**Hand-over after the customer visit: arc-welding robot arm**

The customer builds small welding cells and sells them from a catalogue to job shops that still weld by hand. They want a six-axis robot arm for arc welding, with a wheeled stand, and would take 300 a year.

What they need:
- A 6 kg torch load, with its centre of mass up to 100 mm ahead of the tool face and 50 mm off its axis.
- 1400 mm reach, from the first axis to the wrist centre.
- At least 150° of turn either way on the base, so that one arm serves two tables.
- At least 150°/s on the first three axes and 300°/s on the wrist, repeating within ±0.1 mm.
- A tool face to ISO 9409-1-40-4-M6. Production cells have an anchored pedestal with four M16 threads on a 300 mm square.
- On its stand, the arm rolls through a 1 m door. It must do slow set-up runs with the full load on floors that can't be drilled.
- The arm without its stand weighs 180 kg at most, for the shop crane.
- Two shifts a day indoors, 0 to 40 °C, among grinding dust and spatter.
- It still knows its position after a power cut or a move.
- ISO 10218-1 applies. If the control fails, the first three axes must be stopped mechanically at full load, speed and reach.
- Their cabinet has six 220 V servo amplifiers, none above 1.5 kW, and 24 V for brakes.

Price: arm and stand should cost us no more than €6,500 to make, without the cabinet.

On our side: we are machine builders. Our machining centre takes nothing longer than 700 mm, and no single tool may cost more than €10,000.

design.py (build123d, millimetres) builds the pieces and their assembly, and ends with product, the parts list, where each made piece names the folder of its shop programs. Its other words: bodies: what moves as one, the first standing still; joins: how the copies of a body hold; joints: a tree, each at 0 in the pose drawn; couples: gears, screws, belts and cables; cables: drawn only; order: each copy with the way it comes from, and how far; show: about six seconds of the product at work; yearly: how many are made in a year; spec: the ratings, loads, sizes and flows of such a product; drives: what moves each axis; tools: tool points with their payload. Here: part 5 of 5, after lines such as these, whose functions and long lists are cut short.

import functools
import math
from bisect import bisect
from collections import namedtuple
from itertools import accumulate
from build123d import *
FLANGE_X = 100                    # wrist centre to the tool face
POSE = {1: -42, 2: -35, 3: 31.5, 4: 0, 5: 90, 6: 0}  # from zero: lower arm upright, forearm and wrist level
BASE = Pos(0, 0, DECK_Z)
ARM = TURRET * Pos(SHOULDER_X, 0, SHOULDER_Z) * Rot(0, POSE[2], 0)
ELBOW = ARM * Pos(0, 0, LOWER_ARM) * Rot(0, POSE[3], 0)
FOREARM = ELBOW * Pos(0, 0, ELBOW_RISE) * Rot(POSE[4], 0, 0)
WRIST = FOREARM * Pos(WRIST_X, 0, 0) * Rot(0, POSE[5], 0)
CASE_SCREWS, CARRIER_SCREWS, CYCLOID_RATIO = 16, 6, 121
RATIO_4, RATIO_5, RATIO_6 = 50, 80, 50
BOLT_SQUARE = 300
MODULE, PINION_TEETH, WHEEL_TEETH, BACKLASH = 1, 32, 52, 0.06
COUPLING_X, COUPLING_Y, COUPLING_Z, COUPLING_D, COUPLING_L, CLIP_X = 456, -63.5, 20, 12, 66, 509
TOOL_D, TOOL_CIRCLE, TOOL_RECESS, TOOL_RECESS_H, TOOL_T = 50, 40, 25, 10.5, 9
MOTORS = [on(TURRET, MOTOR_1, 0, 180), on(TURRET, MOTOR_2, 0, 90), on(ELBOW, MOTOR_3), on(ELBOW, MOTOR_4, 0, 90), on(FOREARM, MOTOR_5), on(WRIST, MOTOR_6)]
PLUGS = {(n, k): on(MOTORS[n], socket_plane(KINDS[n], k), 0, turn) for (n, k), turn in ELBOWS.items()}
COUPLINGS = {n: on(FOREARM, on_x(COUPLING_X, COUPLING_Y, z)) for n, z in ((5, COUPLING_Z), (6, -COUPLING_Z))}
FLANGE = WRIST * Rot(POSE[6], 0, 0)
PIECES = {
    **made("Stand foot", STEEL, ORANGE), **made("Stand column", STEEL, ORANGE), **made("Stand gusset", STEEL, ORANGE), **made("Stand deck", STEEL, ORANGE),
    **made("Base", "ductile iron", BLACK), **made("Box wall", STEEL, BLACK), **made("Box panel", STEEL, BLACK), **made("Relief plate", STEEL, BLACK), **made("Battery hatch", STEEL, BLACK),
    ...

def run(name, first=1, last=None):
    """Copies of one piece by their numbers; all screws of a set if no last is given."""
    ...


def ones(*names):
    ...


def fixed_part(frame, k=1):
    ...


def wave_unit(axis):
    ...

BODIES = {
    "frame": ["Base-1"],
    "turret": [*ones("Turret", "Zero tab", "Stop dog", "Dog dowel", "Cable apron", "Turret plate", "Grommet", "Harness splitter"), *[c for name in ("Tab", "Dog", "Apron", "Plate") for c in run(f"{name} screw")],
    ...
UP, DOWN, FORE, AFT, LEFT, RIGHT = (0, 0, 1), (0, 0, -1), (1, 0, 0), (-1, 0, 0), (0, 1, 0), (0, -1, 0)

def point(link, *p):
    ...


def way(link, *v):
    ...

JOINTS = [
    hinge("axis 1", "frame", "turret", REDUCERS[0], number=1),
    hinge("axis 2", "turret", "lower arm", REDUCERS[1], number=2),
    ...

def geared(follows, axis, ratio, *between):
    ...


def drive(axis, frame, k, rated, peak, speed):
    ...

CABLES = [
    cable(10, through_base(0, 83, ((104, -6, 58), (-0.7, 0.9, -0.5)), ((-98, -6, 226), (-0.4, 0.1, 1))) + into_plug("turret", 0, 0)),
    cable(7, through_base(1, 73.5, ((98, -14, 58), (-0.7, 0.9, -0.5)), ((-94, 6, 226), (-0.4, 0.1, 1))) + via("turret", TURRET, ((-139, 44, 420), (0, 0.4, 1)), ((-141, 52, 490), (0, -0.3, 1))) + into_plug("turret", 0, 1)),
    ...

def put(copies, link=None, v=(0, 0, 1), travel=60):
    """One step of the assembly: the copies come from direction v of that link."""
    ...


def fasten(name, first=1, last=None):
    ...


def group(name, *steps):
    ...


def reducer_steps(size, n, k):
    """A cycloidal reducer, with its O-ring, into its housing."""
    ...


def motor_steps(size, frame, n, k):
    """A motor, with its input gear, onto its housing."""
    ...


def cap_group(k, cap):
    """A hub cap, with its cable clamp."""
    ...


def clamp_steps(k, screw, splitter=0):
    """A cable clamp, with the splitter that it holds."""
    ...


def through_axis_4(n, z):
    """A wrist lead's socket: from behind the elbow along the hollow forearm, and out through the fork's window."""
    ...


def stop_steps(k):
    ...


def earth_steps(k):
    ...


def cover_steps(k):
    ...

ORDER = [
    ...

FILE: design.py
    # Reducer 4's screws are tightened last, when the bearing has centred the shaft.
    group("shaft 4", put("Output shaft-1"), put("Guide tube-1", FOREARM, AFT, 20), put(ones("Outer ring 6814", "Inner ring 6814"), FOREARM, FORE, 30),
          put("Shaft dowel-2", FOREARM, FORE, 15)),
    group("reducer 4", put(wave_unit(4)), put("Shaft dowel-1", FOREARM, FORE, 15)),
    group("cartridge", put("Nose ring-1"), put("Nose ring seal-1", FOREARM, AFT, 70), put("@shaft 4", FOREARM, FORE, 170), put("@reducer 4", FOREARM, AFT, 110), fasten("Output 4 screw"), fasten("Reducer 4 screw"),
          put("Gear wheel-1", FOREARM, AFT), fasten("Set screw M4", 2, 2), fasten("Set screw M4", 3, 3), put("Front seal-1", FOREARM, FORE, 20)),
    group("motor 4", put([*fixed_part(60), "Rotor 60-1"]), put("O-ring 60-1", MOTORS[3], DOWN, 40), put("Pinion-1", MOTORS[3], DOWN, 30), fasten("Set screw M4", 1, 1)),
    group("elbow", put("Elbow housing-1"), *reducer_steps("20E", 3, 1), *motor_steps("20E", 86, 3, 1), put("@cartridge", ELBOW, FORE, 160), fasten("Nose ring screw"),
          put("Rear seal-1", ELBOW, AFT, 15), put("Grease nipple-4", ELBOW, AFT, 10), fasten("Grease plug", 4, 4), put("@motor 4", ELBOW, AFT, 150), fasten("Motor screw 60"), *stop_steps(3)),
    put("@elbow", ARM, LEFT, 40), put(run("Elbow washer", 1, CARRIER_SCREWS), ARM, RIGHT, 70), fasten("Carrier screw 20E"), fasten("Drain plug", 3, 3),
    put("Forearm tube-1", FOREARM, FORE, 20), fasten("Tube screw"),
    group("fork", put("Fork-1"), put("Fork dowel-1", FOREARM, AFT, 15)), put("@fork", FOREARM, FORE, 20), fasten("Fork screw"),
    *[through_axis_4(n, z) for n, z in ((5, COUPLING_Z), (6, -COUPLING_Z))], put("Guide liner-1", FOREARM, AFT, 120),
    group("motor 5", put([*fixed_part(40, 1), "Rotor 40-1"]), put("Tensioner-1", FOREARM, LEFT, 30), fasten("Motor screw 40", 1, 4), put("Pulley-1", FOREARM, LEFT, 15), fasten("Set screw M3", 1, 1)),
    group("reducer 5", put(wave_unit(5)), put("Output pulley-1", FOREARM, LEFT, 15), fasten("Set screw M3", 2, 2)),
    group("drive 6", put([*fixed_part(40, 2), "Motor socket-1", "Rotor 40-2"]), put("Motor adapter-1", WRIST, FORE, 30), fasten("Motor screw 40", 5),
          put("Wave generator 6-1", WRIST, FORE, 30), fasten("Hub screw", 1, 1), fasten("Hub screw", 2, 2), put(wave_unit(6)[:-1], WRIST, FORE, 30)),
    group("wrist", put("Wrist housing-1"), put("Wrist dowel-1", FOREARM, LEFT, 15), put("Wrist seal-1", FOREARM, LEFT, 15)),
    group("nose cap", put("Nose cap-1"), put("Flange seal-1", WRIST, FORE, 15)),
    group("flange", put("Tool flange-1"), put("Wrist dowel-2", WRIST, AFT, 15)),
    put("@wrist", FOREARM, FORE, 120), put("@reducer 5", FOREARM, LEFT, 50), fasten("Reducer 5 screw"), put(run("Output 5 screw"), FOREARM, RIGHT, 110),
    put("@drive 6", WRIST, FORE, 130), put("@nose cap", WRIST, FORE, 30), put(run("Reducer 6 screw"), WRIST, FORE, 60), put("@flange", WRIST, FORE, 20), put(run("Flange screw"), WRIST, FORE, 45),
    put("Cable bush-1", FOREARM, RIGHT, 60), put(ones("Outer ring 6805", "Inner ring 6805"), FOREARM, RIGHT, 50), put("Trunnion-1", FOREARM, RIGHT, 50), fasten("Trunnion screw"),
    put("Cap gasket-1", WRIST, AFT, 20), put("Rear cap-1", WRIST, AFT, 20), fasten("Rear cap screw"), put("@motor 5", FOREARM, LEFT, 130),
    {"put": ["Belt-1"], "in_place": "wound"},  # an endless belt, slipped over the plain pulley while motor 5 is loose, and tightened in the slots
    fasten("Tensioner screw"),
    group("plugs", put("Coupling clip-1"), put(ones("Plug 5", "Plug 6"), FOREARM, FORE, 40)),
    {"put": ["@plugs"], "path": [[10 * c for c in way(FOREARM, *FORE)], [30 * c for c in way(FOREARM, *RIGHT)]]}, fasten("Clip screw"),
    put("Coil cup-1", FOREARM, RIGHT, 30), fasten("Cup screw"), group("drum", put("Cable drum-1"), put("Band plug-1", FOREARM, LEFT, 60)), put("@drum", FOREARM, RIGHT, 60),
    *cover_steps(1), *cover_steps(2),
    cap_group(1, "Shoulder cap"), put("@Shoulder cap", ARM, RIGHT, 20), cap_group(2, "Elbow cap"), put("@Elbow cap", ARM, RIGHT, 20), fasten("Cap screw"),
    put(run("Cable hood", 1, 2), ARM, RIGHT, 20), fasten("Hood screw"),
    *clamp_steps(1, 1, 1), *clamp_steps(2, 2), *clamp_steps(5, 3, 2), *earth_steps(3), *earth_steps(4),
    *[put(f"{name}-{n + 1}", PLUGS[n, k], UP, 20) for n in (0, 1) for k, name in enumerate(("Power plug", "Encoder plug"))],
    *[put(f"{name}-{n - 1}", PLUGS[n, k], UP, 10) for n in (2, 3) for k, name in enumerate(("Small power plug", "Small plug"))],
    *earth_steps(1), *earth_steps(2),
    group("box", put("Box wall-1"), put("Relief plate-1", BASE, AFT, 10), put("Base grommet-1", BASE, FORE, 80), put("Rating plate-1", BASE, RIGHT, 10)),
    group("panel", put("Box panel-1"), put(run("Socket gasket", 1, 2), BASE, FORE, 10), put(ones("Base socket", "Signal socket"), BASE, FORE, 20), fasten("Socket screw"),
          *[put([f"{side} plug-1", *run(f"{side} latch", 1, 2)], BASE, FORE, 45) for side in ("Base", "Signal")]),
    group("hatch", put("Battery hatch-1"), put(run("Standoff", 1, 4), BASE, LEFT, 15), put("Battery board-1", BASE, RIGHT, 10), fasten("Board screw")),
    put("Box gasket-1", BASE, FORE, 30), put("@box", BASE, FORE, 30), fasten("Relief screw"), put("Box gasket-2", BASE, FORE, 10), put("@panel", BASE, FORE, 30), fasten("Box screw"),
    put("Hatch gasket-1", BASE, LEFT, 10), put("@hatch", BASE, LEFT, 40), fasten("Hatch screw"),
]

product = {
    "name": "Six-axis arc welding robot on a caster stand",
    "yearly": 300,
    "pieces": PIECES,
    "bodies": BODIES,
    "joins": [  # MAG fillet welds on the stand
        ["Stand column-1", "Stand foot-1", "weld"], ["Stand column-1", "Stand deck-1", "weld"],
        *[[gusset, other, "weld"] for gusset in run("Stand gusset", 1, 4) for other in ones("Stand foot", "Stand column", "Stand deck")],
        ["Relief plate-1", "Box wall-1", "weld"],
        *[[post, "Battery hatch-1", "press"] for post in run("Standoff", 1, 4)],  # self-clinching; their heads and grooves aren't drawn
        ["Rating plate-1", "Box wall-1", "glue"], ["Wear tape-1", "Base-1", "glue"], ["Cable bush-1", "Wrist housing-1", "glue"],
        ["Guide tube-1", "Output shaft-1", "glue"],  # retaining compound
        ["Grommet-1", "Turret-1", "snap"], ["Base grommet-1", "Relief plate-1", "snap"], ["Guide liner-1", "Guide tube-1", "snap"], ["Cable drum-1", "Cable bush-1", "snap"], ["V-ring-1", "Base-1", "press"],
        ["Fork dowel-1", "Fork-1", "press"], ["Wrist dowel-2", "Tool flange-1", "press"],
        ["Harness splitter-1", "Cable clamp-1", "clamp"], ["Harness splitter-2", "Cable clamp-5", "clamp"], *[[f"Plug {n}-1", "Coupling clip-1", "clamp"] for n in COUPLINGS],
        ["Front seal-1", "Nose ring-1", "press"], ["Rear seal-1", "Elbow housing-1", "press"], ["Wrist seal-1", "Wrist housing-1", "press"], ["Flange seal-1", "Nose cap-1", "press"],
        ["Inner ring 6814-1", "Output shaft-1", "press"], ["Outer ring 6805-1", "Wrist housing-1", "press"],
    ],
    "joints": JOINTS,
    "couples": [
        geared("motor 1", 1, -CYCLOID_RATIO, "Input gear 40E-1", "Carrier 40E-1"),
        geared("motor 2", 2, CYCLOID_RATIO, "Input gear 40E-2", "Carrier 40E-2"),
        geared("motor 3", 3, -CYCLOID_RATIO, "Input gear 20E-1", "Carrier 20E-1"),
        geared("wave 4", 4, -RATIO_4, "Wave generator 4-1", "Flexspline 4-1"),
        {"follows": "motor 4", "drive": "wave 4", "ratio": -WHEEL_TEETH / PINION_TEETH, "between": ["Pinion-1", "Gear wheel-1"]},
        geared("wave 5", 5, -RATIO_5, "Wave generator 5-1", "Flexspline 5-1"),
        {"follows": "motor 5", "drive": "wave 5", "between": ["Pulley-1", "Output pulley-1"], "belt": "Belt-1"},
        geared("motor 6", 6, -RATIO_6, "Wave generator 6-1", "Flexspline 6-1"),
    ],
    # The reducers' ratings; each motor gives more through its ratio at 75% efficiency. At top speed the motors run at 3500 to 5000 rpm.
    "drives": [drive(1, 130, 1, 412, 1029, 175), drive(2, 130, 2, 412, 1029, 175), drive(3, 86, 1, 167, 412, 185), drive(4, 60, 1, 25, 56, 330), drive(5, 40, 1, 15, 29, 360), drive(6, 40, 2, 11, 23, 600)],
    "tools": [{"on": "Tool flange-1", "at": point(FLANGE, FLANGE_X, 0, 0), "payload_kg": 6}],
    "cables": CABLES,
    "order": ORDER,
    "show": [
        {"move": {"axis 1": 75, "axis 2": 55, "axis 3": -15, "axis 5": -25}, "seconds": 1.5},
        {"move": {"axis 1": 85, "axis 2": 80, "axis 3": -35, "axis 4": 40, "axis 5": -45, "axis 6": -120}, "seconds": 1},
        {"move": {"axis 1": 135, "axis 2": 75, "axis 3": -25, "axis 4": -40, "axis 5": -45, "axis 6": 250}, "seconds": 2, "steady": True},
        {"move": {f"axis {n}": 0 for n in POSE}, "seconds": 1.5},
    ],
    "spec": {"grams": 145000 + 120000,
             "mates": [["Tool flange-1", f"PCD {TOOL_CIRCLE}"], ["Base-1", f"holes {BOLT_SQUARE}"]]},
}
